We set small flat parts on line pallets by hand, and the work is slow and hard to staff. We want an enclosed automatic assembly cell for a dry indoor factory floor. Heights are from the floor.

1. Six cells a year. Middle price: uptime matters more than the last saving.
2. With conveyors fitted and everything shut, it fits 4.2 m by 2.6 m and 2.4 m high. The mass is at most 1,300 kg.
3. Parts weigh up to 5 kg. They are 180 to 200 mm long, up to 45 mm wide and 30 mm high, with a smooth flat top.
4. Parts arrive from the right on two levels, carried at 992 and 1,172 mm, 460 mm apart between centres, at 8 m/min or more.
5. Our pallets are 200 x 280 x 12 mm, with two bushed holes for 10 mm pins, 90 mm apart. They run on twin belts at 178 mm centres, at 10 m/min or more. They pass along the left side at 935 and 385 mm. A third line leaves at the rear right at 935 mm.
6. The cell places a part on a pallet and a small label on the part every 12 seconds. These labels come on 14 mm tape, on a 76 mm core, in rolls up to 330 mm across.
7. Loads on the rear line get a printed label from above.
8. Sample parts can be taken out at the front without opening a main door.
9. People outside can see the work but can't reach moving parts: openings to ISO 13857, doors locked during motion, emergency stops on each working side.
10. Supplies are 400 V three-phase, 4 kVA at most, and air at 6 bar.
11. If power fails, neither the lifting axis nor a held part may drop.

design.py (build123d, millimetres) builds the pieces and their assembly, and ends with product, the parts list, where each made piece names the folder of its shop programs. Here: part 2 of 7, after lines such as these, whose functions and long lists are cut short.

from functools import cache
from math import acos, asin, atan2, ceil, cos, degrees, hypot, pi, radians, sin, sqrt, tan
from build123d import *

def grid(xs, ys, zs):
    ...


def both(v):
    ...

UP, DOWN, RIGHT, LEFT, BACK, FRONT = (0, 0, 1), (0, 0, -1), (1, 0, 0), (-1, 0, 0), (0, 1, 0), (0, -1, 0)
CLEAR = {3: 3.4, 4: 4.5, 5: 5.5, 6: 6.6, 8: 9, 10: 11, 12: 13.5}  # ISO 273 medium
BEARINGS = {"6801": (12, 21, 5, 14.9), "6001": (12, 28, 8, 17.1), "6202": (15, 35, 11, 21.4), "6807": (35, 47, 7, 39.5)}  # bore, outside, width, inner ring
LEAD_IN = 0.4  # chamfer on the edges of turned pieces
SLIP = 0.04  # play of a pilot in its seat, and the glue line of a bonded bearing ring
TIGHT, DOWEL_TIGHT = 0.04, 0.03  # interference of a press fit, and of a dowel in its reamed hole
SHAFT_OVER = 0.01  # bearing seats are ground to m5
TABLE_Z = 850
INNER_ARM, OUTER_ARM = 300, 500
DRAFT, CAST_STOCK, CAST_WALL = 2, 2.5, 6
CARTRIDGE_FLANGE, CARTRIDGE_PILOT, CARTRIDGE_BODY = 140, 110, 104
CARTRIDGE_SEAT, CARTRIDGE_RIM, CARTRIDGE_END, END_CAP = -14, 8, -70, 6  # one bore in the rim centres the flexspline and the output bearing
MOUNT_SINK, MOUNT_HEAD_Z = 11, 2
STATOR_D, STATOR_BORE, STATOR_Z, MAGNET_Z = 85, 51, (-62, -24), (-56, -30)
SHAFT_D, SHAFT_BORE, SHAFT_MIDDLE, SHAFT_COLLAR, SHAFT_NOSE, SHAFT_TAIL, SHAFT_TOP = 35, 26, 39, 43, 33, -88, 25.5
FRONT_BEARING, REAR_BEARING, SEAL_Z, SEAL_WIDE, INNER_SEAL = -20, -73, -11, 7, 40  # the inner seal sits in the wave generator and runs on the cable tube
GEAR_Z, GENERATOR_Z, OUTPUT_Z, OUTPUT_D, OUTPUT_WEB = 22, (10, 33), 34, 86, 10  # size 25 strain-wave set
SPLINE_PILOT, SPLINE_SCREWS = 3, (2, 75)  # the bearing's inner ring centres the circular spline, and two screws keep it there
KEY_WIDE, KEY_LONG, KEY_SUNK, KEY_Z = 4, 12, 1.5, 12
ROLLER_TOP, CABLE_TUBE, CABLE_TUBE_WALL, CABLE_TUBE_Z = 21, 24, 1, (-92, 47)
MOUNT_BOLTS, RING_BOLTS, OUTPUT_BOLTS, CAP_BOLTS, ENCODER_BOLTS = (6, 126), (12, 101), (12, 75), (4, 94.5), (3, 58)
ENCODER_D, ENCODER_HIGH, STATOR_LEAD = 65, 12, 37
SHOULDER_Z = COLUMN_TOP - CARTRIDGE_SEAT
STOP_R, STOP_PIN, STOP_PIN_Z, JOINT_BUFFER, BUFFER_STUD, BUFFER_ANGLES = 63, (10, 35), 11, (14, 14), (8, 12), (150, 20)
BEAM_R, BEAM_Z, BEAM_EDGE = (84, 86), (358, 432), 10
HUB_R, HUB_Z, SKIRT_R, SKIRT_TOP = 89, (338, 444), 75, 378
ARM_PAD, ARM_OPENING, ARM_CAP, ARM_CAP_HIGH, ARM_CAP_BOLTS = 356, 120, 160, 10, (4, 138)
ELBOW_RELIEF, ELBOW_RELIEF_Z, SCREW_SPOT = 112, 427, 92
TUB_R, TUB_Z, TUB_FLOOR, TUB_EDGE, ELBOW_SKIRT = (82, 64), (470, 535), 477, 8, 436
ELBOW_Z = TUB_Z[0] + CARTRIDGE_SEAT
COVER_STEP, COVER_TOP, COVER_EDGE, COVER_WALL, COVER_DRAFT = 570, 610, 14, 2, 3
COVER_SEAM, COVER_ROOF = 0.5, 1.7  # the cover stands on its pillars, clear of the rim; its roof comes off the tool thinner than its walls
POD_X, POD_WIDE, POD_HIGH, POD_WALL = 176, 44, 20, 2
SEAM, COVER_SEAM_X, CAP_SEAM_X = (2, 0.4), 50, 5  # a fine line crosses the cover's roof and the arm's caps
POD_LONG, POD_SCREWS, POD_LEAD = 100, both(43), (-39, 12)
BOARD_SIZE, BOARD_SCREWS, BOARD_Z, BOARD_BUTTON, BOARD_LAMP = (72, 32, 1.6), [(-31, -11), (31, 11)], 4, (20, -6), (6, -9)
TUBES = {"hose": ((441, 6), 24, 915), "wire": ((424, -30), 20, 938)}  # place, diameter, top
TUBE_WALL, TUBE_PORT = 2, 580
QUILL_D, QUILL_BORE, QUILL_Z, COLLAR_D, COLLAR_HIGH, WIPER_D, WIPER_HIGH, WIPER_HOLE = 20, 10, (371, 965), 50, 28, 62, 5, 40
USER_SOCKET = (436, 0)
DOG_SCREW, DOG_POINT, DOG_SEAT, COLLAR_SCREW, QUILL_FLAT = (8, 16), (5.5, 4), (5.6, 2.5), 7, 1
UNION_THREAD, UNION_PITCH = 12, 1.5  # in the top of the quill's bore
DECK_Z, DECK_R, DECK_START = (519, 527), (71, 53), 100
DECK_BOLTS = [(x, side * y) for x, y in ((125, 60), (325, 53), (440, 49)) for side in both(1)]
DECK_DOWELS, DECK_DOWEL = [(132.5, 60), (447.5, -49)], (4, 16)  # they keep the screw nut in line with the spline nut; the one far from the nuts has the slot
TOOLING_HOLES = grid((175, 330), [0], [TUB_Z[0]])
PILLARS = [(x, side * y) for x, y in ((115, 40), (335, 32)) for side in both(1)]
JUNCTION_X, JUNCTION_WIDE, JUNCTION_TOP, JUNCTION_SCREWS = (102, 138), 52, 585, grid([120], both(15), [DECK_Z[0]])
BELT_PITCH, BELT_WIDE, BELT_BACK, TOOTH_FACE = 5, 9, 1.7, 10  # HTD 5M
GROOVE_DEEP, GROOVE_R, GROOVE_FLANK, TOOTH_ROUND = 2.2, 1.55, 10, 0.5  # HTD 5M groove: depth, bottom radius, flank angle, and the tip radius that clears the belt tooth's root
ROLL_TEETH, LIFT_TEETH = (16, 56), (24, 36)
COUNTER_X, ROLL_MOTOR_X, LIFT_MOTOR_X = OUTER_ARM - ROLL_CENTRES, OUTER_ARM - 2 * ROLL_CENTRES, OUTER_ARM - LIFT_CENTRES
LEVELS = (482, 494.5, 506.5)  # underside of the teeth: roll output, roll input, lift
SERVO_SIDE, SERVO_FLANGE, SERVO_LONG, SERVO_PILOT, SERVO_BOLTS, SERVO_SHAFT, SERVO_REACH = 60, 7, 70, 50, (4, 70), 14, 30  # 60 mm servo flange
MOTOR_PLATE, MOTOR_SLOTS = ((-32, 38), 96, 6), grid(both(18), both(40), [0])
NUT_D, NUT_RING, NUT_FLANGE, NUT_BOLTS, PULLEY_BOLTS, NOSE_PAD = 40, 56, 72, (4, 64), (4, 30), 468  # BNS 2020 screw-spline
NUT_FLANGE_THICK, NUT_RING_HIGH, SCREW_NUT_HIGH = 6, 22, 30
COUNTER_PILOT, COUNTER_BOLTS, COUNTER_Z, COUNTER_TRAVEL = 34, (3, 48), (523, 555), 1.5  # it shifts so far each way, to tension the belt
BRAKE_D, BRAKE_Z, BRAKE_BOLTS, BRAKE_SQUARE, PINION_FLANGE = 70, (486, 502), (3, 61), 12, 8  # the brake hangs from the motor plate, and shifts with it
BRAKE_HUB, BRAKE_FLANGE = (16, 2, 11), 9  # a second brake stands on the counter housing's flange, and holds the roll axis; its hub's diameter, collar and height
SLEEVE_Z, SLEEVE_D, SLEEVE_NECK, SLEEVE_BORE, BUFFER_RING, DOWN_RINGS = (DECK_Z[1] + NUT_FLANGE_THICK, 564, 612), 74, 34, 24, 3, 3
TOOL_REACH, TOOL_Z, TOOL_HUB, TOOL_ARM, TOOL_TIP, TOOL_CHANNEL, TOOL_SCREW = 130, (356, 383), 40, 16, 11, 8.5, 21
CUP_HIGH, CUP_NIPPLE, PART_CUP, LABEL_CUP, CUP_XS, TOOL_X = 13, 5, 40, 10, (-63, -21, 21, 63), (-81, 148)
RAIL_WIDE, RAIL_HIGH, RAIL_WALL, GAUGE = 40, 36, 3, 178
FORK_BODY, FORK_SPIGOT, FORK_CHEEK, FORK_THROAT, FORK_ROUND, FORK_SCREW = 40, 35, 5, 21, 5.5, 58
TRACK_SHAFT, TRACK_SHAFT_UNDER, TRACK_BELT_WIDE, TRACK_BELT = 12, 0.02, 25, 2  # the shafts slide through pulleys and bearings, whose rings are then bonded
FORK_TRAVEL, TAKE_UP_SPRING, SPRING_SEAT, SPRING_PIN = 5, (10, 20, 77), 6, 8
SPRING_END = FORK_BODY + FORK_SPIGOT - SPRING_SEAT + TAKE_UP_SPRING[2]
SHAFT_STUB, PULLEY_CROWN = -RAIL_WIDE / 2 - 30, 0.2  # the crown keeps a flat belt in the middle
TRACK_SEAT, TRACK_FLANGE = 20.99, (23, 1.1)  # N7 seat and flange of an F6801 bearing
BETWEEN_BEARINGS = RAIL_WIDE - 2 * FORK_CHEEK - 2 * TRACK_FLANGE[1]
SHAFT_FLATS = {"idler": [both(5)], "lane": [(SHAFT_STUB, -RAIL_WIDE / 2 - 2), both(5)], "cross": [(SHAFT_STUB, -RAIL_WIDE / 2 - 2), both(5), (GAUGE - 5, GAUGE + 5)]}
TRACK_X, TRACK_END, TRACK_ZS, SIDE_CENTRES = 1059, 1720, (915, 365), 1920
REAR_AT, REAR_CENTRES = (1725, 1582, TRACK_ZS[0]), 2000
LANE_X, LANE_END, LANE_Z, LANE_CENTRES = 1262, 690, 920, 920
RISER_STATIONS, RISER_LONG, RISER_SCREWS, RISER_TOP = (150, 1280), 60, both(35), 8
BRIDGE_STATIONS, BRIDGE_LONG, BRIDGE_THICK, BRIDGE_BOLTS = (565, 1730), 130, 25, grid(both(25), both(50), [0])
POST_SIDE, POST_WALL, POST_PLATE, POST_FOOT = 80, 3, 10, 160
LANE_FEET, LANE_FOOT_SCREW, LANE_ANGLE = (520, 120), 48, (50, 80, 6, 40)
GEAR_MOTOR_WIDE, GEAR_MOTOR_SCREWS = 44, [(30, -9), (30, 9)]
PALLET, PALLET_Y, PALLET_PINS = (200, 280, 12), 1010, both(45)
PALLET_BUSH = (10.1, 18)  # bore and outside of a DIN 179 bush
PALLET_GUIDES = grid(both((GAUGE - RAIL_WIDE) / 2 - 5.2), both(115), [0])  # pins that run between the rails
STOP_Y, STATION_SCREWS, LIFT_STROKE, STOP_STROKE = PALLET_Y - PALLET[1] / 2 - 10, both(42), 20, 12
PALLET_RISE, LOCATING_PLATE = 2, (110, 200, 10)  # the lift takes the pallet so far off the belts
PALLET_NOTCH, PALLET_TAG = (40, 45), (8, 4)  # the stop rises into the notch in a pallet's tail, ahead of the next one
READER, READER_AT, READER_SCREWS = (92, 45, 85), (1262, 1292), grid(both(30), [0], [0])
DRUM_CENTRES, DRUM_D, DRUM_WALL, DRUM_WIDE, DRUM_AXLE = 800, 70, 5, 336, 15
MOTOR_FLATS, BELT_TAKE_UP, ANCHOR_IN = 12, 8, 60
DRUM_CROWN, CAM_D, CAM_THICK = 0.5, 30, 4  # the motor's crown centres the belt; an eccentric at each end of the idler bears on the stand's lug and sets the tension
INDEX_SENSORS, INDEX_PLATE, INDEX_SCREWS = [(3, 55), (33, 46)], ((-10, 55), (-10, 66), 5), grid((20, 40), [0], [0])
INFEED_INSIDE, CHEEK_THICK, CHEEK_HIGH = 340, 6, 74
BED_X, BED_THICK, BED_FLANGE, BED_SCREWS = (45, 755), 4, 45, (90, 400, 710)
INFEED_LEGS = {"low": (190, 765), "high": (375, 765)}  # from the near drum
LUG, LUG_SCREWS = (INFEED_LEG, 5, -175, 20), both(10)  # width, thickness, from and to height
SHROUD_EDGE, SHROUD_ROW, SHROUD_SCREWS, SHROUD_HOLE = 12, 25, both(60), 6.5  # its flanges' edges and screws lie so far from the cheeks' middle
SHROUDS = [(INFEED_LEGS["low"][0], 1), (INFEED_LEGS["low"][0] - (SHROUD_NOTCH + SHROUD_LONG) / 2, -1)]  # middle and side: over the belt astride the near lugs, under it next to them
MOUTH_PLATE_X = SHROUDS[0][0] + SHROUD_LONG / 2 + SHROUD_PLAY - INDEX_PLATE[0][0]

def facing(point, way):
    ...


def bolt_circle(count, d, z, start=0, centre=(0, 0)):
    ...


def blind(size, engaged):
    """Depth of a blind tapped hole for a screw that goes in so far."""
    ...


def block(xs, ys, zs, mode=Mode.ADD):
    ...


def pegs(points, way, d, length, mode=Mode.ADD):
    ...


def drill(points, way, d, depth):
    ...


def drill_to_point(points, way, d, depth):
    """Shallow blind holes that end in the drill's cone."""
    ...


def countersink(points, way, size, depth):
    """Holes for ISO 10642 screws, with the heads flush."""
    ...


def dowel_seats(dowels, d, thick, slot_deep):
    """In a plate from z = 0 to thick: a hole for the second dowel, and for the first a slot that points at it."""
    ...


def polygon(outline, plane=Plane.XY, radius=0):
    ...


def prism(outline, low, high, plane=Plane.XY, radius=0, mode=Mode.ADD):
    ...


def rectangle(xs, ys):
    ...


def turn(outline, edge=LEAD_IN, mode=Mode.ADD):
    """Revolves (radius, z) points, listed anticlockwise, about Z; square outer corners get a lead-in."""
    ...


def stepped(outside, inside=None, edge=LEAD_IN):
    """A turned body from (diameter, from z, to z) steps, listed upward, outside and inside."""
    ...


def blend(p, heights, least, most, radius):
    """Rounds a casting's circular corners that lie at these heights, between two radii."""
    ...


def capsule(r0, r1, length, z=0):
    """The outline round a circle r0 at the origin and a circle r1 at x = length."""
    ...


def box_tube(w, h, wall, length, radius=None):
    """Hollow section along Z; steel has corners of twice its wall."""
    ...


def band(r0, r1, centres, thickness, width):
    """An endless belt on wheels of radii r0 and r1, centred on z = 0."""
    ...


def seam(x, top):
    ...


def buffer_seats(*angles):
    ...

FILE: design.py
@cache
def make_motor_housing():
    outside = BEARINGS["6807"][1]
    with BuildPart() as p:
        stepped([(CARTRIDGE_BODY, CARTRIDGE_END, CARTRIDGE_SEAT - 6), (CARTRIDGE_PILOT - 0.15, CARTRIDGE_SEAT - 6, CARTRIDGE_SEAT), (CARTRIDGE_FLANGE, CARTRIDGE_SEAT, CARTRIDGE_RIM)],
                [(STATOR_D, CARTRIDGE_END, STATOR_Z[1]), (76, STATOR_Z[1], FRONT_BEARING), (outside + SLIP, FRONT_BEARING, FRONT_BEARING + 7), (SHAFT_COLLAR, FRONT_BEARING + 7, SEAL_Z),
                 (outside, SEAL_Z, -1.2), (72, -1.2, 0), (CARTRIDGE_PILOT, 0, CARTRIDGE_RIM)])  # the 72 step takes the O-ring
        drill(bolt_circle(*MOUNT_BOLTS, CARTRIDGE_RIM), DOWN, CLEAR[6], CARTRIDGE_RIM - CARTRIDGE_SEAT)
        drill(bolt_circle(*MOUNT_BOLTS, CARTRIDGE_RIM), DOWN, MOUNT_SINK, CARTRIDGE_RIM - MOUNT_HEAD_Z)
        drill(buffer_seats(*BUFFER_ANGLES), DOWN, BUFFER_STUD[0], blind(*BUFFER_STUD))
        drill(bolt_circle(*RING_BOLTS, 0), DOWN, 4, blind(4, 9))
        drill(bolt_circle(*CAP_BOLTS, CARTRIDGE_END, 45), UP, 4, blind(4, 10))
    return p.part


@cache
def make_end_cap():
    low, top = CARTRIDGE_END - END_CAP, REAR_BEARING + 7
    with BuildPart() as p:
        stepped([(CARTRIDGE_BODY, low, CARTRIDGE_END), (STATOR_D - SLIP, CARTRIDGE_END, top)], [(SHAFT_COLLAR, low, REAR_BEARING), (BEARINGS["6807"][1] + SLIP, REAR_BEARING, top)])
        drill(bolt_circle(*CAP_BOLTS, low, 45), UP, CLEAR[4], END_CAP)
        drill(bolt_circle(*ENCODER_BOLTS, low, 60), UP, 3, top - low)
        drill([(STATOR_LEAD, 0, low)], UP, 8, top - low)
    return p.part


def key_body(x, z, mode=Mode.ADD):
    """A round-ended key along Z, with its underside at x and its lower end at z."""
    with BuildSketch(Plane.YZ.offset(x)) as sketch:
        with Locations((0, z + KEY_LONG / 2)):
            SlotOverall(KEY_LONG, KEY_WIDE, rotation=90)
    extrude(sketch.sketch, KEY_WIDE, dir=RIGHT, mode=mode)


@cache
def make_rotor_shaft():
    with BuildPart() as p:
        stepped([(SHAFT_D + SHAFT_OVER, SHAFT_TAIL, REAR_BEARING + 7), (SHAFT_MIDDLE - SLIP, REAR_BEARING + 7, MAGNET_Z[1]), (SHAFT_COLLAR, MAGNET_Z[1], MAGNET_Z[1] + 4), (SHAFT_MIDDLE, MAGNET_Z[1] + 4, FRONT_BEARING),
                 (SHAFT_D + SHAFT_OVER, FRONT_BEARING, GENERATOR_Z[0]), (SHAFT_NOSE - SLIP, GENERATOR_Z[0], SHAFT_TOP)], [(SHAFT_BORE, SHAFT_TAIL, SHAFT_TOP)])
        key_body(SHAFT_NOSE / 2 - KEY_SUNK, KEY_Z, Mode.SUBTRACT)
    return p.part


@cache
def parallel_key():
    with BuildPart() as p:
        key_body(0, 0)
    return p.part


@cache
def frameless_stator():
    with BuildPart() as p:
        stepped([(STATOR_D - SLIP, *STATOR_Z)], [(56, STATOR_Z[0], MAGNET_Z[0]), (STATOR_BORE, *MAGNET_Z), (56, MAGNET_Z[1], STATOR_Z[1])])
    return p.part


@cache
def flexspline():
    with BuildPart() as p:
        stepped([(CARTRIDGE_PILOT - SLIP / 2, 0, 3), (62, 3, GENERATOR_Z[1])], [(60.4, 0, GENERATOR_Z[1])])
        drill(bolt_circle(*RING_BOLTS, 0), UP, CLEAR[4], 3)
    return p.part


@cache
def wave_generator():
    with BuildPart() as p:
        seal = GENERATOR_Z[1] - SEAL_WIDE
        stepped([(46, GENERATOR_Z[0], GEAR_Z), (60.3, GEAR_Z, GENERATOR_Z[1])], [(SHAFT_NOSE, GENERATOR_Z[0], seal), (INNER_SEAL, seal, GENERATOR_Z[1])])
        block((0, SHAFT_NOSE / 2 - KEY_SUNK + KEY_WIDE + 0.2), both(KEY_WIDE / 2), GENERATOR_Z, Mode.SUBTRACT)
    return p.part


@cache
def circular_spline():
    with BuildPart() as p:
        stepped([(OUTPUT_D - SLIP, GEAR_Z, OUTPUT_Z)], [(62.1, GEAR_Z, OUTPUT_Z)])
        drill(bolt_circle(*OUTPUT_BOLTS, GEAR_Z), UP, CLEAR[5], OUTPUT_Z - GEAR_Z)
        countersink(bolt_circle(*SPLINE_SCREWS, OUTPUT_Z, 15), DOWN, 3, OUTPUT_Z - GEAR_Z)
    return p.part


@cache
def roller_outer():
    with BuildPart() as p:
        r = (CARTRIDGE_PILOT - SLIP / 2) / 2
        turn([(45.05, 3), (r - LEAD_IN, 3), (r, 3 + LEAD_IN), (r, ROLLER_TOP), (45.05, ROLLER_TOP), (45.05, 14.5), (47.55, 12), (45.05, 9.5)], 0)
        drill(bolt_circle(*RING_BOLTS, 3), UP, CLEAR[4], ROLLER_TOP)
    return p.part


@cache
def roller_inner():
    with BuildPart() as p:
        pilot, top = (OUTPUT_D - SLIP / 2) / 2, GEAR_Z + SPLINE_PILOT
        turn([(32, 4), (45, 4), (45, 9.5), (47.5, 12), (45, 14.5), (45, top), (pilot, top), (pilot, GEAR_Z), (32, GEAR_Z)], 0)
        drill(bolt_circle(*SPLINE_SCREWS, GEAR_Z, 15), DOWN, 3, 11)
        drill(bolt_circle(*OUTPUT_BOLTS, 4), UP, 5, GEAR_Z)
    return p.part


@cache
def o_ring():
    with BuildPart() as p:
        Torus(35.25, 0.75)
    return p.part


@cache
def encoder_head():
    with BuildPart() as p:
        stepped([(ENCODER_D, -ENCODER_HIGH, 0)], [(50, -ENCODER_HIGH, 0)])
        drill(bolt_circle(*ENCODER_BOLTS, 0, 60), DOWN, CLEAR[3], ENCODER_HIGH)
    return p.part


def round_tube(d, wall, length):
    stepped([(d, 0, length)], [(d - 2 * wall, 0, length)], 0)


@cache
def make_cable_tube():
    with BuildPart() as p:
        round_tube(CABLE_TUBE, CABLE_TUBE_WALL, CABLE_TUBE_Z[1] - CABLE_TUBE_Z[0])
    return p.part


@cache
def tube_bush():
    """Covers the edge of a cable tube, whose end lies at z = 0, with a flared mouth."""
    r, bore = CABLE_TUBE / 2 + 0.02, CABLE_TUBE / 2 - CABLE_TUBE_WALL - 0.1
    with BuildPart() as p:
        turn([(r, -3), (r + 1.5, -3), (r + 1.5, 1.5), (bore + 1.3, 1.5), (bore + 0.4, 1.1), (bore, 0.3), (bore, 0), (r, 0)], 0)
    return p.part


@cache
def buffer(d, high, stud, long):
    with BuildPart() as p:
        stepped([(stud, -long, 0), (d, 0, high)])
    return p.part


# ---------------------------------------------------------------- robot: arms
def frustum(x, y, r, low, high, mode=Mode.ADD):
    """A boss of radius r at height low that narrows with draft toward high."""
    with Locations(facing((x, y, low), UP if high > low else DOWN)):
        Cone(r, r - abs(high - low) * tan(radians(DRAFT)), abs(high - low), align=(Align.CENTER, Align.CENTER, Align.MIN), mode=mode)


def beam(inset):
    parting = sum(BEAM_Z) / 2
    with BuildPart() as p:
        extrude(capsule(BEAM_R[0] - inset, BEAM_R[1] - inset, INNER_ARM, parting), BEAM_Z[1] - inset - parting, taper=DRAFT)
        fillet(p.edges().group_by(Axis.Z)[-1], BEAM_EDGE - inset)
        mirror(about=Plane.XY.offset(parting))
    return p.part


def inner_arm_skin():
    parting = sum(BEAM_Z) / 2
    with BuildPart() as p:
        add(beam(0))
        frustum(0, 0, HUB_R, parting, HUB_Z[1] + CAST_STOCK)
        frustum(0, 0, HUB_R, parting, HUB_Z[0])
        frustum(INNER_ARM, 0, ARM_CAP / 2 + 1, BEAM_Z[0] + 8, ARM_PAD - CAST_STOCK)
        frustum(0, 0, SKIRT_R + 2, HUB_Z[0], SKIRT_TOP, Mode.SUBTRACT)
        frustum(INNER_ARM, 0, OUTPUT_D / 2 - 3, BEAM_Z[1], ELBOW_Z - OUTPUT_Z + CAST_STOCK, Mode.SUBTRACT)
        blend(p, [SKIRT_TOP], SKIRT_R, SKIRT_R + 2, 3)
        blend(p, BEAM_Z, HUB_R - 3, HUB_R, 2)
    return p.part


def inner_arm_room(prints=0):
    shoulder_web, elbow_web = SHOULDER_Z + OUTPUT_Z + OUTPUT_WEB + CAST_STOCK, ELBOW_Z - OUTPUT_Z - OUTPUT_WEB - CAST_STOCK
    with BuildPart() as p:
        add(beam(CAST_WALL))
        frustum(0, 0, SKIRT_R + 9, HUB_Z[0], shoulder_web, Mode.SUBTRACT)
        frustum(INNER_ARM, 0, ELBOW_RELIEF / 2 + 6, BEAM_Z[1], elbow_web, Mode.SUBTRACT)
        blend(p, [BEAM_Z[1] - CAST_WALL], ELBOW_RELIEF / 2 + 4, ELBOW_RELIEF / 2 + 7, 3)
        blend(p, [shoulder_web], SKIRT_R, SKIRT_R + 5, 3)
        frustum(INNER_ARM - STOP_R, 0, 13, BEAM_Z[1], elbow_web, Mode.SUBTRACT)
        frustum(0, 0, ARM_OPENING / 2 + 1, BEAM_Z[1] - 10, HUB_Z[1] + CAST_STOCK + 0.5 + prints)
        frustum(INNER_ARM, 0, ARM_OPENING / 2 + 1, BEAM_Z[0] + 10, ARM_PAD - CAST_STOCK - 0.5 - prints)
    return p.part


@cache
def make_inner_arm():
    shoulder, elbow = SHOULDER_Z + OUTPUT_Z, ELBOW_Z - OUTPUT_Z
    with BuildPart() as p:
        add(inner_arm_skin())
        add(inner_arm_room(), mode=Mode.SUBTRACT)
        drill([(0, 0, HUB_Z[1])], UP, 2 * HUB_R + 2, 5)
        drill([(INNER_ARM, 0, ARM_PAD)], DOWN, ARM_CAP + 6, 5)
        drill([(INNER_ARM, 0, ELBOW_RELIEF_Z)], UP, ELBOW_RELIEF, 10)
        for x, seat, way, out in ((0, shoulder, UP, DOWN), (INNER_ARM, elbow, DOWN, UP)):
            drill([(x, 0, seat)], out, OUTPUT_D, 10)
            drill([(x, 0, seat + way[2] * OUTPUT_WEB)], way, SCREW_SPOT, 5)
            drill([(x, 0, seat)], way, CABLE_TUBE + 0.05, OUTPUT_WEB)
            drill(bolt_circle(*OUTPUT_BOLTS, seat, centre=(x, 0)), way, CLEAR[5], OUTPUT_WEB)
            drill([(x - STOP_R, 0, seat + out[2] * 10)], way, STOP_PIN[0] - DOWEL_TIGHT, OUTPUT_WEB + CAST_STOCK + 10)
        drill(bolt_circle(*ARM_CAP_BOLTS, HUB_Z[1], 45), DOWN, 4, blind(4, 7))
        drill(bolt_circle(*ARM_CAP_BOLTS, ARM_PAD, 45, (INNER_ARM, 0)), UP, 4, 9)
    return p.part


@cache
def make_arm_cap():
    with BuildPart() as p:
        pegs([(0, 0, 0)], UP, ARM_CAP, ARM_CAP_HIGH)
        fillet(p.edges().sort_by(Axis.Z)[-1], 6)
        seam(CAP_SEAM_X, ARM_CAP_HIGH)
        drill([(0, 0, 0)], UP, ARM_OPENING, ARM_CAP_HIGH - 3)
        drill(bolt_circle(*ARM_CAP_BOLTS, 0, 45), UP, CLEAR[4], ARM_CAP_HIGH)
        drill(bolt_circle(*ARM_CAP_BOLTS, 5, 45), UP, 8, ARM_CAP_HIGH)
    return p.part


def tub(inset, floor, top):
    """The outer arm's trough, narrowing downward from its rim."""
    with BuildPart() as p:
        extrude(Plane(origin=(0, 0, top), x_dir=RIGHT, z_dir=DOWN) * capsule(TUB_R[0] - inset, TUB_R[1] - inset, OUTER_ARM), top - floor, taper=DRAFT)
        fillet(p.edges().group_by(Axis.Z)[0], TUB_EDGE - inset / 2)
    return p.part


def outer_arm_skin():
    top = TUB_Z[1] + CAST_STOCK
    with BuildPart() as p:
        add(tub(0, TUB_Z[0], top))
        frustum(0, 0, TUB_R[0] + 1, top, ELBOW_SKIRT)
        frustum(OUTER_ARM, 0, NUT_FLANGE / 2 + 4, TUB_FLOOR - 1, NOSE_PAD - CAST_STOCK)
        frustum(0, 0, CARTRIDGE_FLANGE / 2 + 4.5, ELBOW_SKIRT, TUB_Z[0] - CAST_STOCK, Mode.SUBTRACT)
        blend(p, [TUB_Z[0] - CAST_STOCK], CARTRIDGE_FLANGE / 2, CARTRIDGE_FLANGE / 2 + 5, 2)
        blend(p, [TUB_Z[0]], NUT_FLANGE / 2, NUT_FLANGE / 2 + 5, 2)
        blend(p, [TUB_Z[0]], TUB_R[0] - 3, TUB_R[0], 2)
    return p.part


def outer_arm_room(prints=0):
    top = TUB_Z[1] + CAST_STOCK
    with BuildPart() as p:
        add(tub(CAST_WALL, TUB_FLOOR, top))
        frustum(0, 0, TUB_R[0] - 2, TUB_Z[0], TUB_Z[0] + 14, Mode.SUBTRACT)
        for x, y in DECK_BOLTS:
            frustum(x, y * 1.08, 16, TUB_Z[0], DECK_Z[0] + CAST_STOCK, Mode.SUBTRACT)
        blend(p, [TUB_Z[0] + 14], TUB_R[0] - 9, TUB_R[0] - 6, 2)
        blend(p, [TUB_FLOOR], 12, 17, 2)
        frustum(0, 0, CARTRIDGE_PILOT / 2 - 3, TUB_Z[0] + 15, TUB_Z[0] - 4 - prints)
        frustum(OUTER_ARM, 0, NUT_RING / 2 - 3, TUB_FLOOR + 1, NOSE_PAD - 4 - prints)
        if prints:
            extrude(capsule(*(r - CAST_WALL for r in TUB_R), OUTER_ARM, top), prints, taper=DRAFT)
    return p.part


@cache
def make_outer_arm():
    with BuildPart() as p:
        add(outer_arm_skin())
        add(outer_arm_room(), mode=Mode.SUBTRACT)
        block((-100, 600), both(100), (TUB_Z[1], COVER_TOP), Mode.SUBTRACT)
        extrude(capsule(DECK_R[0] + 3, DECK_R[1] + 3, OUTER_ARM, DECK_Z[0]), 10, mode=Mode.SUBTRACT)
        drill([(0, 0, TUB_Z[0])], DOWN, CARTRIDGE_FLANGE + 2, 5)
        drill([(OUTER_ARM, 0, NOSE_PAD)], DOWN, NUT_FLANGE + 12, 5)
        drill([(0, 0, TUB_Z[0])], UP, CARTRIDGE_PILOT, 15)
        drill([(OUTER_ARM, 0, NOSE_PAD)], UP, NUT_RING, 12)
        drill(bolt_circle(*MOUNT_BOLTS, TUB_Z[0]), UP, 6, 15)
        drill(bolt_circle(*NUT_BOLTS, NOSE_PAD, 45, (OUTER_ARM, 0)), UP, 4, 12)
        drill(TOOLING_HOLES, UP, 4, TUB_FLOOR - TUB_Z[0])
        drill([(x, y, DECK_Z[0]) for x, y in DECK_DOWELS], DOWN, DECK_DOWEL[0] - DOWEL_TIGHT, 10)
        drill([(x, y, DECK_Z[0]) for x, y in DECK_BOLTS], DOWN, 5, blind(5, 8))
        drill([(*USER_SOCKET, TUB_Z[0])], UP, 16.2, 8)
    return p.part


def cover_skin(inset, roof=0, low=TUB_Z[1] + COVER_SEAM):
    lean, ledge = tan(radians(COVER_DRAFT)), 3
    section = lambda z, more: capsule(*(r - inset - more - (z - TUB_Z[1]) * lean for r in TUB_R), OUTER_ARM, z)
    step = COVER_STEP - inset / 3
    with BuildPart() as p:
        extrude(section(step, ledge), COVER_TOP - roof - step, taper=COVER_DRAFT)
        fillet(p.edges().group_by(Axis.Z)[-1], COVER_EDGE - inset)
        loft([section(low, 0), section(step - 5, 0), section(step, ledge)], ruled=True)
    return p.part


@cache
def make_arm_cover():
    with BuildPart() as p:
        add(cover_skin(0))
        add(cover_skin(COVER_WALL, COVER_ROOF, TUB_Z[1] - 1), mode=Mode.SUBTRACT)
        seam(COVER_SEAM_X, COVER_TOP)
        drill([(OUTER_ARM, 0, COVER_TOP)], DOWN, WIPER_HOLE, 4)
        for at, d, _ in TUBES.values():
            drill([(*at, COVER_TOP)], DOWN, d + 1, 4)
        drill([(x, y, COVER_TOP) for x, y in PILLARS], DOWN, CLEAR[4], 4)
        drill([(POD_X + x, 0, COVER_TOP) for x in POD_SCREWS], DOWN, CLEAR[3], 4)
        drill([(POD_X + POD_LEAD[0], POD_LEAD[1], COVER_TOP)], DOWN, 14, 4)  # the board's plugs pass
    return p.part


@cache
def make_brake_pod():
    """It is plugged in and screwed down from outside, once the cover is on."""
    roof, seat = POD_HIGH - POD_WALL, BOARD_Z + BOARD_SIZE[2]
    with BuildPart() as p:
        prism(rectangle(both(POD_LONG / 2), both(POD_WIDE / 2)), 0, POD_HIGH, radius=12)
        fillet(p.edges().group_by(Axis.Z)[-1], 3)
        prism(rectangle(both(POD_LONG / 2 - POD_WALL), both(POD_WIDE / 2 - POD_WALL)), 0, roof, radius=10, mode=Mode.SUBTRACT)
        pegs(flat(BOARD_SCREWS, seat), UP, 7, roof - seat)
        drill(flat(BOARD_SCREWS, seat), UP, 2.3, 10)
        pegs(grid(POD_SCREWS, [0], [0]), UP, 11, roof)
        drill(grid(POD_SCREWS, [0], [0]), UP, CLEAR[3], roof)
        drill(grid(POD_SCREWS, [0], [roof]), UP, 6.4, POD_WALL)
        drill([(*BOARD_BUTTON, roof)], UP, 10, POD_WALL)  # a fingertip reaches the sunk button
        drill([(*BOARD_LAMP, roof)], UP, 4, POD_WALL)
    return p.part


@cache
def make_brake_board():
    long, wide, thick = BOARD_SIZE
    with BuildPart() as p:
        block(both(long / 2), both(wide / 2), (0, thick))
        drill([(x, y, 0) for x, y in BOARD_SCREWS], UP, 3.2, thick)
    return p.part


# ---------------------------------------------------------------- robot: lift and roll
def tip_d(teeth):
    return round(teeth * BELT_PITCH / pi - 1.14, 2)


def groove_line(teeth):
    """One groove from land to land, open toward +x: its flanks flare from a round bottom to rounded tips."""
    r, along, across = tip_d(teeth) / 2, *(Vector(way).rotate(Axis.Z, GROOVE_FLANK) for way in (RIGHT, BACK))
    foot = Vector(r - GROOVE_DEEP + GROOVE_R, 0) + across * GROOVE_R
    aside = foot.dot(across) + TOOTH_ROUND
    tip_centre = across * aside + along * sqrt((r - TOOTH_ROUND) ** 2 - aside ** 2)
    mouth = tip_centre - across * TOOTH_ROUND
    with BuildLine(mode=Mode.PRIVATE) as line:
        RadiusArc(tip_centre.normalized() * r, mouth, TOOTH_ROUND)
        Line(mouth, foot)
        RadiusArc(foot, (r - GROOVE_DEEP, 0), -GROOVE_R)
        mirror(about=Plane.XZ)
    return line.wire()


def grooves(teeth, low):
    line = groove_line(teeth)
    with BuildSketch(mode=Mode.PRIVATE) as groove:
        with BuildLine():
            add(line)
            Polyline(line @ 0, line @ 0 + RIGHT, line @ 1 + RIGHT, line @ 1)
        make_face()
    with BuildSketch(Plane.XY.offset(low)) as sketch:
        with PolarLocations(0, teeth, 180 / teeth):
            add(groove.sketch)
    extrude(sketch.sketch, TOOTH_FACE, dir=UP, mode=Mode.SUBTRACT)


@cache
def make_deck():
    low, thick = 0, DECK_Z[1] - DECK_Z[0]
    with BuildPart() as p:
        extrude(capsule(*DECK_R, OUTER_ARM), thick)
        block((-100, DECK_START), both(100), (low, thick), Mode.SUBTRACT)
        drill([(OUTER_ARM, 0, low)], UP, NUT_RING, thick)
        drill([(COUNTER_X, 0, low)], UP, COUNTER_PILOT + 2 * COUNTER_TRAVEL, thick)
        drill([(ROLL_MOTOR_X, 0, low)], UP, 48, thick)
        drill([(LIFT_MOTOR_X, 0, low)], UP, BRAKE_BOLTS[1] + 15, thick)
        dowel_seats(DECK_DOWELS, DECK_DOWEL[0], thick, thick)
        for at, d, _ in TUBES.values():
            drill([(*at, low)], UP, d + 0.05, thick)
        drill([(x, y, low) for x, y in DECK_BOLTS], UP, CLEAR[5], thick)
        drill([(x, y, low) for x, y, *_ in PILLARS + JUNCTION_SCREWS], UP, CLEAR[4], thick)
        drill(bolt_circle(*NUT_BOLTS, low, 45, (OUTER_ARM, 0)) + bolt_circle(*COUNTER_BOLTS, low, 60, (COUNTER_X, 0)), UP, 4, thick)
        drill([(at + x, y, low) for at in (LIFT_MOTOR_X, ROLL_MOTOR_X) for x, y, _ in MOTOR_SLOTS], UP, 4, thick)
    return p.part


@cache
def arm_junction():
    with BuildPart() as p:
        prism(rectangle(JUNCTION_X, both(JUNCTION_WIDE / 2)), DECK_Z[1], JUNCTION_TOP, radius=2)
        drill([(x, y, DECK_Z[1]) for x, y, _ in JUNCTION_SCREWS], UP, 4, 11)
    return p.part

@cache
def make_motor_plate():
    xs, wide, thick = MOTOR_PLATE
    with BuildPart() as p:
        prism(rectangle(xs, both(wide / 2)), 0, thick, radius=4)
        drill(bolt_circle(*BRAKE_BOLTS, 0), UP, 4, thick)
        drill([(0, 0, 0)], UP, SERVO_PILOT + 0.2, thick)
        drill(bolt_circle(*SERVO_BOLTS, 0, 45), UP, 5, thick)
        with BuildSketch():
            with Locations(*MOTOR_SLOTS):
                SlotCenterToCenter(6, CLEAR[4])  # travel to tension the belt
        extrude(amount=thick, mode=Mode.SUBTRACT)
    return p.part


@cache
def servo_stator():
    s = SERVO_SIDE / 2
    with BuildPart() as p:
        prism(rectangle(both(s), both(s)), 0, SERVO_FLANGE, radius=3)
        prism([(s, -12), (s, 12), (12, s), (-12, s), (-s, 12), (-s, -12), (-12, -s), (12, -s)], SERVO_FLANGE, SERVO_LONG - 18)
        pegs([(0, 0, SERVO_LONG - 18)], UP, 54, 18)  # encoder
        pegs([(0, 0, 0)], DOWN, SERVO_PILOT, 3)
        drill([(0, 0, -3)], UP, SERVO_SHAFT + 0.1, 11)
        drill([(0, 0, 8)], UP, 30.1, 40.1)
        drill(bolt_circle(*SERVO_BOLTS, 0, 45), UP, CLEAR[5], SERVO_FLANGE)
    return p.part


@cache
def servo_rotor():
    with BuildPart() as p:
        stepped([(SERVO_SHAFT - 0.02, -SERVO_REACH, 8.05), (30, 8.05, 48.05)])
        block((SERVO_SHAFT / 2 - 1, SERVO_SHAFT), both(SERVO_SHAFT), (-SERVO_REACH, -8), Mode.SUBTRACT)
    return p.part


@cache
def make_roll_pinion():
    """On the roll motor; z = 0 under the teeth, as on all the pulleys."""
    d, top = tip_d(ROLL_TEETH[0]), DECK_Z[1] - 2 - LEVELS[1]
    with BuildPart() as p:
        stepped([(d, 0, TOOTH_FACE), (d + 6, TOOTH_FACE, top)], [(SERVO_SHAFT, 0, top)])
        grooves(ROLL_TEETH[0], 0)
        drill([(0, 0, 21)], RIGHT, 4, d)
    return p.part


@cache
def make_counter_shaft():
    d, seat, top = tip_d(ROLL_TEETH[0]), COUNTER_Z[0] - LEVELS[0], COUNTER_Z[1] - LEVELS[0] - 0.2
    wheel = LEVELS[1] - LEVELS[0] - 1
    with BuildPart() as p:
        stepped([(d, 0, TOOTH_FACE), (d + 5, TOOTH_FACE, wheel), (15 + TIGHT, wheel, wheel + 11), (14.5, wheel + 11, seat), (12 + SHAFT_OVER, seat, top)])
        grooves(ROLL_TEETH[0], 0)
        drill([(0, 0, top)], DOWN, 5, blind(5, 9))
    return p.part


@cache
def make_counter_wheel():
    d = tip_d(ROLL_TEETH[1])
    with BuildPart() as p:
        stepped([(d + 5, -1, 0), (d, 0, TOOTH_FACE)], [(15, -1, TOOTH_FACE)])
        grooves(ROLL_TEETH[1], 0)
        drill(bolt_circle(6, 50, -1), UP, 18, TOOTH_FACE + 1)
    return p.part


@cache
def make_counter_housing():
    low, high = COUNTER_Z[0] - DECK_Z[1], COUNTER_Z[1] - DECK_Z[1]
    _, seat, wide, _ = BEARINGS["6001"]
    with BuildPart() as p:
        stepped([(COUNTER_PILOT, low, 0), (COUNTER_BOLTS[1] + 12, 0, 6), (36, 6, high - BRAKE_FLANGE), (BRAKE_D, high - BRAKE_FLANGE, high)], [(seat + SLIP, low, low + wide), (24, low + wide, high - wide), (seat + SLIP, high - wide, high)])
        with BuildSketch():
            with Locations(*bolt_circle(*COUNTER_BOLTS, 0, 60)):
                RectangleRounded(4 + 2 * COUNTER_TRAVEL, CLEAR[4], 2)
        extrude(amount=6, mode=Mode.SUBTRACT)
        drill(bolt_circle(*COUNTER_BOLTS, high, 60), DOWN, 10.5, BRAKE_FLANGE)  # the housing's screws pass
        drill(bolt_circle(*BRAKE_BOLTS, high), DOWN, 4, BRAKE_FLANGE)
    return p.part


@cache
def make_counter_spacer():
    """Between the inner rings, so that the screw doesn't load the balls."""
    with BuildPart() as p:
        round_tube(16, 1.9, COUNTER_Z[1] - COUNTER_Z[0] - 2 * BEARINGS["6001"][2])
    return p.part


@cache
def make_brake_hub():
    """Clamped on the counter bearings' inner rings; the roll brake's disc sits on its square."""
    d, collar, high = BRAKE_HUB
    with BuildPart() as p:
        stepped([(d, 0, high)], [(CLEAR[5], 0, high)])
        for side in both(1):
            block((side * BRAKE_SQUARE / 2, side * d), both(d), (collar, high), Mode.SUBTRACT)
            block(both(d), (side * BRAKE_SQUARE / 2, side * d), (collar, high), Mode.SUBTRACT)
    return p.part


@cache
def make_roll_pulley():
    d = tip_d(ROLL_TEETH[1])
    with BuildPart() as p:
        stepped([(d + 5, -1, 0), (d, 0, TOOTH_FACE)], [(NUT_D, -1, 1), (22, 1, TOOTH_FACE)])
        grooves(ROLL_TEETH[1], 0)
        drill(bolt_circle(*PULLEY_BOLTS, 1, 45), UP, CLEAR[4], TOOTH_FACE)
        drill(bolt_circle(8, 62, -1), UP, 13, TOOTH_FACE + 1)
    return p.part


@cache
def make_lift_pulley():
    d = tip_d(LIFT_TEETH[1])
    with BuildPart() as p:
        stepped([(d, 0, TOOTH_FACE), (d + 5, TOOTH_FACE, TOOTH_FACE + 1)], [(22, 0, TOOTH_FACE - 1), (NUT_D, TOOTH_FACE - 1, TOOTH_FACE + 1)])
        grooves(LIFT_TEETH[1], 0)
        drill(bolt_circle(*PULLEY_BOLTS, 0, 45), UP, CLEAR[4], TOOTH_FACE)
    return p.part


@cache
def make_lift_pinion():
    d, low = tip_d(LIFT_TEETH[0]), BRAKE_Z[0] + 5 - LEVELS[2]
    with BuildPart() as p:
        stepped([(16, low, -PINION_FLANGE), (d + 5, -PINION_FLANGE, 0), (d, 0, TOOTH_FACE)])
        drill([(0, 0, TOOTH_FACE)], DOWN, SERVO_SHAFT, 15)
        grooves(LIFT_TEETH[0], 0)
        drill([(0, 0, 5)], RIGHT, 4, d)
        for side in both(1):  # square hub for the brake disc
            block((side * BRAKE_SQUARE / 2, side * 10), both(10), (low, -PINION_FLANGE), Mode.SUBTRACT)
            block(both(10), (side * BRAKE_SQUARE / 2, side * 10), (low, -PINION_FLANGE), Mode.SUBTRACT)
    return p.part


@cache
def brake_body():
    high = BRAKE_Z[1] - BRAKE_Z[0]
    with BuildPart() as p:
        stepped([(BRAKE_D, 0, high)], [(20, 0, 7), (48.2, 7, 11), (44, 11, high)])
        drill(bolt_circle(*BRAKE_BOLTS, 0), UP, CLEAR[4], high)
    return p.part


@cache
def brake_disc():
    with BuildPart() as p:
        pegs([(0, 0, 7.05)], UP, 48, 3.9)
        block(both(BRAKE_SQUARE / 2 + 0.05), both(BRAKE_SQUARE / 2 + 0.05), (0, 20), Mode.SUBTRACT)
    return p.part


@cache
def brake_standoff():
    long = DECK_Z[1] - BRAKE_Z[1]
    with BuildPart() as p:
        prism([q[:2] for q in bolt_circle(6, 7 * 1.155, 0, 30)], 0, long)
        pegs([(0, 0, long)], UP, 4, 5.5)
        drill([(0, 0, 0)], UP, 4, 12)
    return p.part


@cache
def timing_belt(teeth, centres):
    with BuildPart() as p:
        band(tip_d(teeth[0]) / 2, tip_d(teeth[1]) / 2, centres, BELT_BACK, BELT_WIDE)
    return p.part


@cache
def nut_ring():
    """Bearing ring of a rotary nut; z = 0 on its flange, the pulley end toward -z."""
    with BuildPart() as p:
        stepped([(NUT_RING - SLIP, -8, 0), (NUT_FLANGE, 0, NUT_FLANGE_THICK), (NUT_RING, NUT_FLANGE_THICK, NUT_RING_HIGH)], [(NUT_D + 0.1, -8, 2), (48.1, 2, 12), (NUT_D + 0.1, 12, NUT_RING_HIGH)])
        drill(bolt_circle(*NUT_BOLTS, 0, 45), UP, CLEAR[4], NUT_FLANGE_THICK)
    return p.part


@cache
def rotary_nut(face, high):
    with BuildPart() as p:
        stepped([(NUT_D - SLIP, -face, 2.05), (48, 2.05, 11.95), (NUT_D - SLIP, 11.95, high)], [(QUILL_D + 0.05, -face, high)])
        drill(bolt_circle(*PULLEY_BOLTS, -face, 45), UP, 4, 11)
    return p.part


@cache
def quill():
    long = QUILL_Z[1] - QUILL_Z[0]
    with BuildPart() as p:
        stepped([(QUILL_D - 0.02, 0, long)], [(QUILL_BORE, 0, long)])
        block((-QUILL_D, QUILL_FLAT - QUILL_D / 2), both(QUILL_D), (0, 13), Mode.SUBTRACT)
        drill([(QUILL_FLAT - QUILL_D / 2, 0, TOOL_Z[0] + TOOL_SCREW - QUILL_Z[0])], RIGHT, *DOG_SEAT)
        drill([(QUILL_D / 2, 0, long - COLLAR_HIGH + COLLAR_SCREW)], LEFT, *DOG_SEAT)
        drill([(0, 0, long)], DOWN, UNION_THREAD, 12)
    return p.part


@cache
def make_quill_collar():
    with BuildPart() as p:
        stepped([(COLLAR_D, 0, 14), (COLLAR_D - 12, 14, COLLAR_HIGH)], [(QUILL_D, 0, COLLAR_HIGH)], 1)
        drill([(0, 0, COLLAR_SCREW)], RIGHT, DOG_SCREW[0], COLLAR_D)
    return p.part


@cache
def make_wiper_ring():
    with BuildPart() as p:
        stepped([(WIPER_HOLE - 0.2, -COVER_WALL, 0), (WIPER_D, 0, WIPER_HIGH)], [(SLEEVE_NECK + 1, -COVER_WALL, WIPER_HIGH)])
    return p.part


@cache
def make_stop_sleeve():
    _, shoulder, top = (z - SLEEVE_Z[0] for z in SLEEVE_Z)
    room = SCREW_NUT_HIGH - NUT_FLANGE_THICK + 1.5
    with BuildPart() as p:
        stepped([(SLEEVE_D, 0, shoulder), (SLEEVE_NECK, shoulder, top)], [(NUT_RING + 0.2, 0, room), (SLEEVE_BORE, room, top)])
        drill(bolt_circle(*NUT_BOLTS, 0, 45), UP, CLEAR[4], shoulder)
    return p.part


def stand_tube(kind):
    _, d, top = TUBES[kind]
    with BuildPart() as p:
        round_tube(d, TUBE_WALL, top - DECK_Z[0])
        drill([(0, 0, TUBE_PORT - DECK_Z[0])], LEFT, 12, d)
    return p.part


@cache
def make_hose_tube():
    return stand_tube("hose")


@cache
def make_wire_tube():
    return stand_tube("wire")


@cache
def fitting(spigot, deep, body, high, bore):
    """A bought plug or hose fitting that stands on z = 0."""
    with BuildPart() as p:
        stepped([(spigot, -deep, 0), (body, 0, high * 0.6), (body * 0.7, high * 0.6, high)], [(bore, -deep, high)])
    return p.part


@cache
def make_cover_pillar():
    high = COVER_TOP - COVER_ROOF - DECK_Z[1]
    with BuildPart() as p:
        stepped([(10, 0, high)])
        drill([(0, 0, 0)], UP, 4, blind(4, 8))
        drill([(0, 0, high)], DOWN, 4, blind(4, 8))
    return p.part


def head_outline():
    r = TOOL_HUB / 2
    return capsule(r, TOOL_TIP, TOOL_X[1] - TOOL_TIP) + Rot(0, 0, 180) * capsule(r, TOOL_TIP, -TOOL_X[0] - TOOL_TIP)


@cache
def make_vacuum_head():
    """The quill's bore opens into a channel over all the cups, which is drilled and plugged from both ends."""
    high, seat = TOOL_Z[1] - TOOL_Z[0], QUILL_Z[0] - TOOL_Z[0] - 1
    with BuildPart() as p:
        extrude(head_outline(), TOOL_ARM)
        pegs([(0, 0, TOOL_ARM)], UP, TOOL_HUB, high - TOOL_ARM)
        drill([(0, 0, high)], DOWN, QUILL_D, high - seat)
        drill([(0, 0, seat)], DOWN, 7, seat - TOOL_CHANNEL)
        drill(grid((*CUP_XS, TOOL_REACH), [0], [0]), UP, 8, TOOL_CHANNEL + 2.1)
        drill([(TOOL_X[0], 0, TOOL_CHANNEL)], RIGHT, 8.5, TOOL_X[1] - TOOL_X[0])
        for x, way in zip(TOOL_X, (RIGHT, LEFT)):
            drill([(x, 0, TOOL_CHANNEL)], way, 10, blind(10, 8))
        drill([(0, 0, TOOL_SCREW)], LEFT, 8, TOOL_HUB / 2)
    return p.part


@cache
def suction_cup(d):
    r = d / 2
    with BuildPart() as p:
        turn([(r - 1, -CUP_HIGH), (r, -CUP_HIGH), (min(r - 1.5, 12), -9), (min(r - 1.5, 8), -6), (7, -4), (7, 0), (4, 0), (4, CUP_NIPPLE), (2, CUP_NIPPLE), (2, -11)], 0)
    return p.part


# ---------------------------------------------------------------- pallet tracks
def track_rail(centres, holes):
    """Lies along Z from the fork's shoulder, x across the track; holes are measured from the driven shaft. The screw heads pass the wall at +x."""
    idler = centres - FORK_BODY
    with BuildPart() as p:
        box_tube(RAIL_WIDE, RAIL_HIGH, RAIL_WALL, idler - FORK_BODY - FORK_TRAVEL, 0)
        drill([(RAIL_WIDE / 2, 0, FORK_SCREW - FORK_BODY)], LEFT, CLEAR[5], RAIL_WALL)
        drill([(RAIL_WIDE / 2, 0, idler - SPRING_END - SPRING_PIN / 2)], LEFT, SPRING_PIN, RAIL_WIDE)
        with BuildSketch(Plane.YZ.offset(RAIL_WIDE / 2)):
            with Locations((0, idler - FORK_SCREW)):
                SlotCenterToCenter(2 * FORK_TRAVEL, 6, rotation=90)
        extrude(amount=-RAIL_WALL, mode=Mode.SUBTRACT)
        for d, depth in ((CLEAR[6], RAIL_WIDE), (11, RAIL_WALL)):
            drill(grid([RAIL_WIDE / 2], [0], [s - FORK_BODY for s in holes]), LEFT, d, depth)
    return p.part


def pairs(stations, long):
    return [s + d for s in stations for d in both(long / 2 - 15)]


@cache
def make_side_track_rail():
    return track_rail(SIDE_CENTRES, pairs(RISER_STATIONS, RISER_LONG))


@cache
def make_rear_track_rail():
    return track_rail(REAR_CENTRES, pairs(BRIDGE_STATIONS, BRIDGE_LONG))


@cache
def make_lane_rail():
    return track_rail(LANE_CENTRES, [LANE_END - y for y in LANE_FEET])


@cache
def make_pulley_fork():
    """Plugs into the end of a rail; the shaft lies along Y through the origin."""
    w, h = RAIL_WIDE / 2, RAIL_HIGH / 2 - 0.5
    with BuildPart() as p:
        block((0, FORK_BODY), both(w), both(h))
        pegs([(0, -w, 0)], BACK, 2 * h, RAIL_WIDE)
        block((FORK_BODY, FORK_BODY + FORK_SPIGOT), both(w - RAIL_WALL - 0.2), both(RAIL_HIGH / 2 - RAIL_WALL - 0.2))
        prism(rectangle((-30, FORK_THROAT), both(w - FORK_CHEEK)), -h, h, radius=FORK_ROUND, mode=Mode.SUBTRACT)
        drill([(0, -w, 0)], BACK, TRACK_SEAT, RAIL_WIDE)
        drill([(FORK_SCREW, -w, 0)] + [(x, -w, z) for x, z in GEAR_MOTOR_SCREWS], BACK, 5, RAIL_WIDE)
        drill([(FORK_BODY + FORK_SPIGOT, 0, 0)], LEFT, TAKE_UP_SPRING[1], SPRING_SEAT)
    return p.part


@cache
def make_track_pulley():
    half, r = BETWEEN_BEARINGS / 2 - 0.1, RAIL_HIGH / 2
    end = [(r, 5), (r - PULLEY_CROWN, half - 0.4), (7.25, half - 0.4), (7.25, half), (TRACK_SHAFT / 2, half)]
    with BuildPart() as p:
        turn([(x, -z) for x, z in end[::-1]] + end)
        drill([(0, 0, 0)], RIGHT, 5, RAIL_HIGH)
    return p.part


@cache
def flanged_outer_ring():
    (_, outside, width, land), (flange, thick) = BEARINGS["6801"], TRACK_FLANGE
    with BuildPart() as p:
        stepped([(flange, 0, thick), (outside, thick, width)], [(land + 0.1, 0, width)], 0.3)
    return p.part


def track_shaft(low, high, flats):
    """With a flat for each pulley's set screw, and for the motor's hollow shaft."""
    with BuildPart() as p:
        stepped([(TRACK_SHAFT - TRACK_SHAFT_UNDER, low, high)])
        for span in flats:
            block((TRACK_SHAFT / 2 - 1, TRACK_SHAFT), both(TRACK_SHAFT), span, Mode.SUBTRACT)
    return p.part


@cache
def make_idler_shaft():
    return track_shaft(*both(RAIL_WIDE / 2), SHAFT_FLATS["idler"])


@cache
def make_cross_shaft():
    return track_shaft(SHAFT_STUB, GAUGE + RAIL_WIDE / 2, SHAFT_FLATS["cross"])


@cache
def make_lane_shaft():
    return track_shaft(SHAFT_STUB, RAIL_WIDE / 2, SHAFT_FLATS["lane"])


@cache
def track_belt(centres):
    with BuildPart() as p:
        band(RAIL_HIGH / 2, RAIL_HIGH / 2, centres, TRACK_BELT, TRACK_BELT_WIDE)
    return p.part


@cache
def gear_motor():
    """Its mounting face is z = 0, its hollow shaft on Z."""
    with BuildPart() as p:
        prism(rectangle((-22, 42), both(21)), -GEAR_MOTOR_WIDE, 0, radius=5)
        pegs([(42, 0, -24)], RIGHT, 40, 96)
        drill([(0, 0, 0)], DOWN, 20.1, 36)
        drill([(0, 0, -11.95)], DOWN, 32.1, 12.1)
        drill([(x, y, 0) for x, y in GEAR_MOTOR_SCREWS], DOWN, CLEAR[5], GEAR_MOTOR_WIDE)
    return p.part


@cache
def gear_motor_sleeve():
    with BuildPart() as p:
        stepped([(20, -35, -24), (32, -24, -12), (20, -12, -3)], [(TRACK_SHAFT, -35, -3)])
        block((TRACK_SHAFT / 2 - 0.98, 8), both(4), (-35, -3))
    return p.part


def rail_screws(long, y):
    return grid(both(long / 2 - 15), [y], [0])


@cache
def make_track_riser():
    """Stands on the shelf between the rails; z = 0 at the height of the shafts."""
    half, low = (GAUGE - RAIL_WIDE) / 2, TABLE_Z - TRACK_ZS[0]
    with BuildPart() as p:
        block(both(RISER_LONG / 2), both(half), (low, RISER_TOP))
        drill(rail_screws(RISER_LONG, -half), BACK, 6, blind(6, 10))
        drill(rail_screws(RISER_LONG, half), FRONT, 6, blind(6, 10))
        drill(grid([0], RISER_SCREWS, [RISER_TOP]), DOWN, CLEAR[8], RISER_TOP - low)
        drill(grid([0], RISER_SCREWS, [RISER_TOP]), DOWN, 15, 9)
    return p.part


@cache
def make_track_bridge():
    half = (GAUGE - RAIL_WIDE) / 2
    with BuildPart() as p:
        block(both(BRIDGE_LONG / 2), both(half), (RISER_TOP - BRIDGE_THICK, RISER_TOP))
        drill(rail_screws(BRIDGE_LONG, -half), BACK, 6, blind(6, 10))
        drill(rail_screws(BRIDGE_LONG, half), FRONT, 6, blind(6, 10))
        drill([(x, y, RISER_TOP - BRIDGE_THICK) for x, y, _ in BRIDGE_BOLTS], UP, 6, blind(6, 10))
    return p.part


@cache
def make_track_post():
    with BuildPart() as p:
        box_tube(POST_SIDE, POST_SIDE, POST_WALL, TRACK_ZS[0] + RISER_TOP - BRIDGE_THICK - 2 * POST_PLATE)
    return p.part


@cache
def make_post_head():
    with BuildPart() as p:
        prism(rectangle(both(62), both(62)), 0, POST_PLATE, radius=4)
        drill(BRIDGE_BOLTS, UP, CLEAR[6], POST_PLATE)
        drill([(0, 0, 0)], UP, 20, POST_PLATE)
    return p.part


@cache
def make_post_foot():
    with BuildPart() as p:
        prism(rectangle(both(POST_FOOT / 2), both(POST_FOOT / 2)), 0, POST_PLATE, radius=8)
        drill(grid(both(62), both(62), [0]), UP, CLEAR[10], POST_PLATE)  # floor anchors
    return p.part


@cache
def make_lane_foot():
    wide, high, wall, long = LANE_ANGLE
    with BuildPart() as p:
        prism([(0, 0), (wide, 0), (wide, wall), (wall, wall), (wall, high), (0, high)], *both(long / 2))
        drill([(0, LANE_Z - TABLE_Z, 0)], RIGHT, 6, wall)
        drill([(LANE_FOOT_SCREW - RAIL_WIDE / 2, 0, 0)], BACK, CLEAR[6], wall)
    return p.part


@cache
def make_pallet():
    wide, long, thick = PALLET
    with BuildPart() as p:
        prism(rectangle(both(wide / 2), both(long / 2)), 0, thick, radius=6)
        drill(grid([0], PALLET_PINS, [0]), UP, PALLET_BUSH[1], thick)
        drill(PALLET_GUIDES, UP, 10 - DOWEL_TIGHT, thick)
        prism(rectangle(both(PALLET_NOTCH[0] / 2), (long / 2 - PALLET_NOTCH[1], long)), 0, thick, radius=6, mode=Mode.SUBTRACT)
        drill_to_point([(wide / 2, 0, thick / 2)], LEFT, PALLET_TAG[0] + 0.1, PALLET_TAG[1])
    return p.part


@cache
def make_locating_plate():
    wide, long, thick = LOCATING_PLATE
    with BuildPart() as p:
        prism(rectangle(both(wide / 2), both(long / 2)), 0, thick, radius=6)
        drill(grid([0], PALLET_PINS, [0]), UP, 10 - DOWEL_TIGHT, thick)
        countersink(grid([0], both(18), [thick]), DOWN, 5, thick)
    return p.part


@cache
def cylinder_body(long, high, rod, piston, stroke):
    """A short air cylinder on a flange, with its piston drawn 3 above the foot."""
    with BuildPart() as p:
        prism(rectangle(both(STATION_SCREWS[1] + 9), both(long / 2)), 0, 8, radius=4)
        prism(rectangle(both(30), both(long / 2)), 8, high, radius=4)
        drill([(0, 0, 3)], UP, piston + 0.1, 8 + stroke)
        drill([(0, 0, 3)], UP, rod + 0.1, high)
        block((rod / 2 - 1.95, rod / 2 + 1), both(rod / 2), (11 + stroke, high))
        drill(grid(STATION_SCREWS, [0], [0]), UP, CLEAR[6], 8)
    return p.part


@cache
def cylinder_rod(rod, piston, low, top, table=0):
    with BuildPart() as p:
        stepped([(piston, low, low + 8), (rod, low + 8, top)], edge=0)
        block((rod / 2 - 2, rod), both(rod), (low + 8, top), Mode.SUBTRACT)  # the flat keeps it from turning
        if table:
            block(both(25), both(28), (top - table, top))
            drill(grid([0], both(18), [top]), DOWN, 5, table)
    return p.part


@cache
def pallet_reader():
    long, wide, high = READER
    with BuildPart() as p:
        prism(rectangle(both(long / 2), both(wide / 2)), 0, high, radius=2)
        drill(READER_SCREWS, UP, CLEAR[6], high)
        drill([(x, y, 10) for x, y, _ in READER_SCREWS], UP, 11, high)
    return p.part


# ---------------------------------------------------------------- cleated belts
def lug_stations():
    return sorted({x for legs in INFEED_LEGS.values() for x in legs})


def shroud_screws(z):
    return [(middle + x, side * SHROUD_ROW, z) for middle, side in SHROUDS for x in SHROUD_SCREWS]


@cache
def make_infeed_cheek():
    with BuildPart() as p:
        extrude(capsule(CHEEK_HIGH / 2, CHEEK_HIGH / 2, DRUM_CENTRES), CHEEK_THICK)
        with BuildSketch():
            Circle(DRUM_AXLE / 2 + 0.2)  # the flats of the motor's axle take its torque
            Rectangle(2 * DRUM_AXLE, MOTOR_FLATS + 0.4, mode=Mode.INTERSECT)
            with Locations((DRUM_CENTRES, 0)):
                SlotCenterToCenter(BELT_TAKE_UP, CLEAR[8])  # the idler shifts, to tension and track the belt
        extrude(amount=CHEEK_THICK, mode=Mode.SUBTRACT)
        drill(grid(BED_SCREWS, [0], [0]), UP, CLEAR[4], CHEEK_THICK)
        drill(grid([x + d for x in lug_stations() for d in LUG_SCREWS], both(12), [0]), UP, 5, CHEEK_THICK)
        drill(INDEX_SCREWS, UP, 5, CHEEK_THICK)
        drill(shroud_screws(0), UP, 5, CHEEK_THICK)
        drill([(MOUTH_PLATE_X + x, SHROUD_ROW + y, 0) for x, y, _ in INDEX_SCREWS], UP, 5, CHEEK_THICK)
    return p.part


@cache
def make_sensor_plate():
    xs, ys, thick = INDEX_PLATE
    with BuildPart() as p:
        prism(rectangle(xs, ys), 0, thick, radius=4)
        drill(INDEX_SCREWS, UP, CLEAR[5], thick)
        drill(flat(INDEX_SENSORS), UP, 8, thick)
    return p.part


@cache
def make_belt_eccentric():
    """It turns about the axle screw; two holes take a pin spanner."""
    throw = BELT_TAKE_UP / 2
    with BuildPart() as p:
        pegs([(0, throw, 0)], UP, CAM_D, CAM_THICK)
        drill([(0, 0, 0)], UP, 8.4, CAM_THICK)
        drill(grid(both(6), [throw + 6], [0]), UP, 4, CAM_THICK)
    return p.part


def channel(half, flange, t, span, plane):
    """Sheet of thickness t bent to a U with an inside radius t: its back lies on the plane's x axis, its flanges rise along y."""
    for inset, mode in ((0, Mode.ADD), (t, Mode.SUBTRACT)):
        with BuildSketch(plane.offset(span[0])) as sketch:
            add(polygon(rectangle(both(half - inset), (inset, flange))))
            fillet(sketch.vertices().group_by(Axis.Y)[0], 2 * t - inset)
        extrude(sketch.sketch, span[1] - span[0], dir=plane.z_dir, mode=mode)


@cache
def make_slider_bed():
    """Made back down; its back carries the belt."""
    with BuildPart() as p:
        channel(INFEED_INSIDE / 2, BED_FLANGE, BED_THICK, BED_X, Plane.YZ)
        drill(grid(BED_SCREWS, [-INFEED_INSIDE / 2], [DRUM_D / 2]), BACK, 4, INFEED_INSIDE)
    return p.part
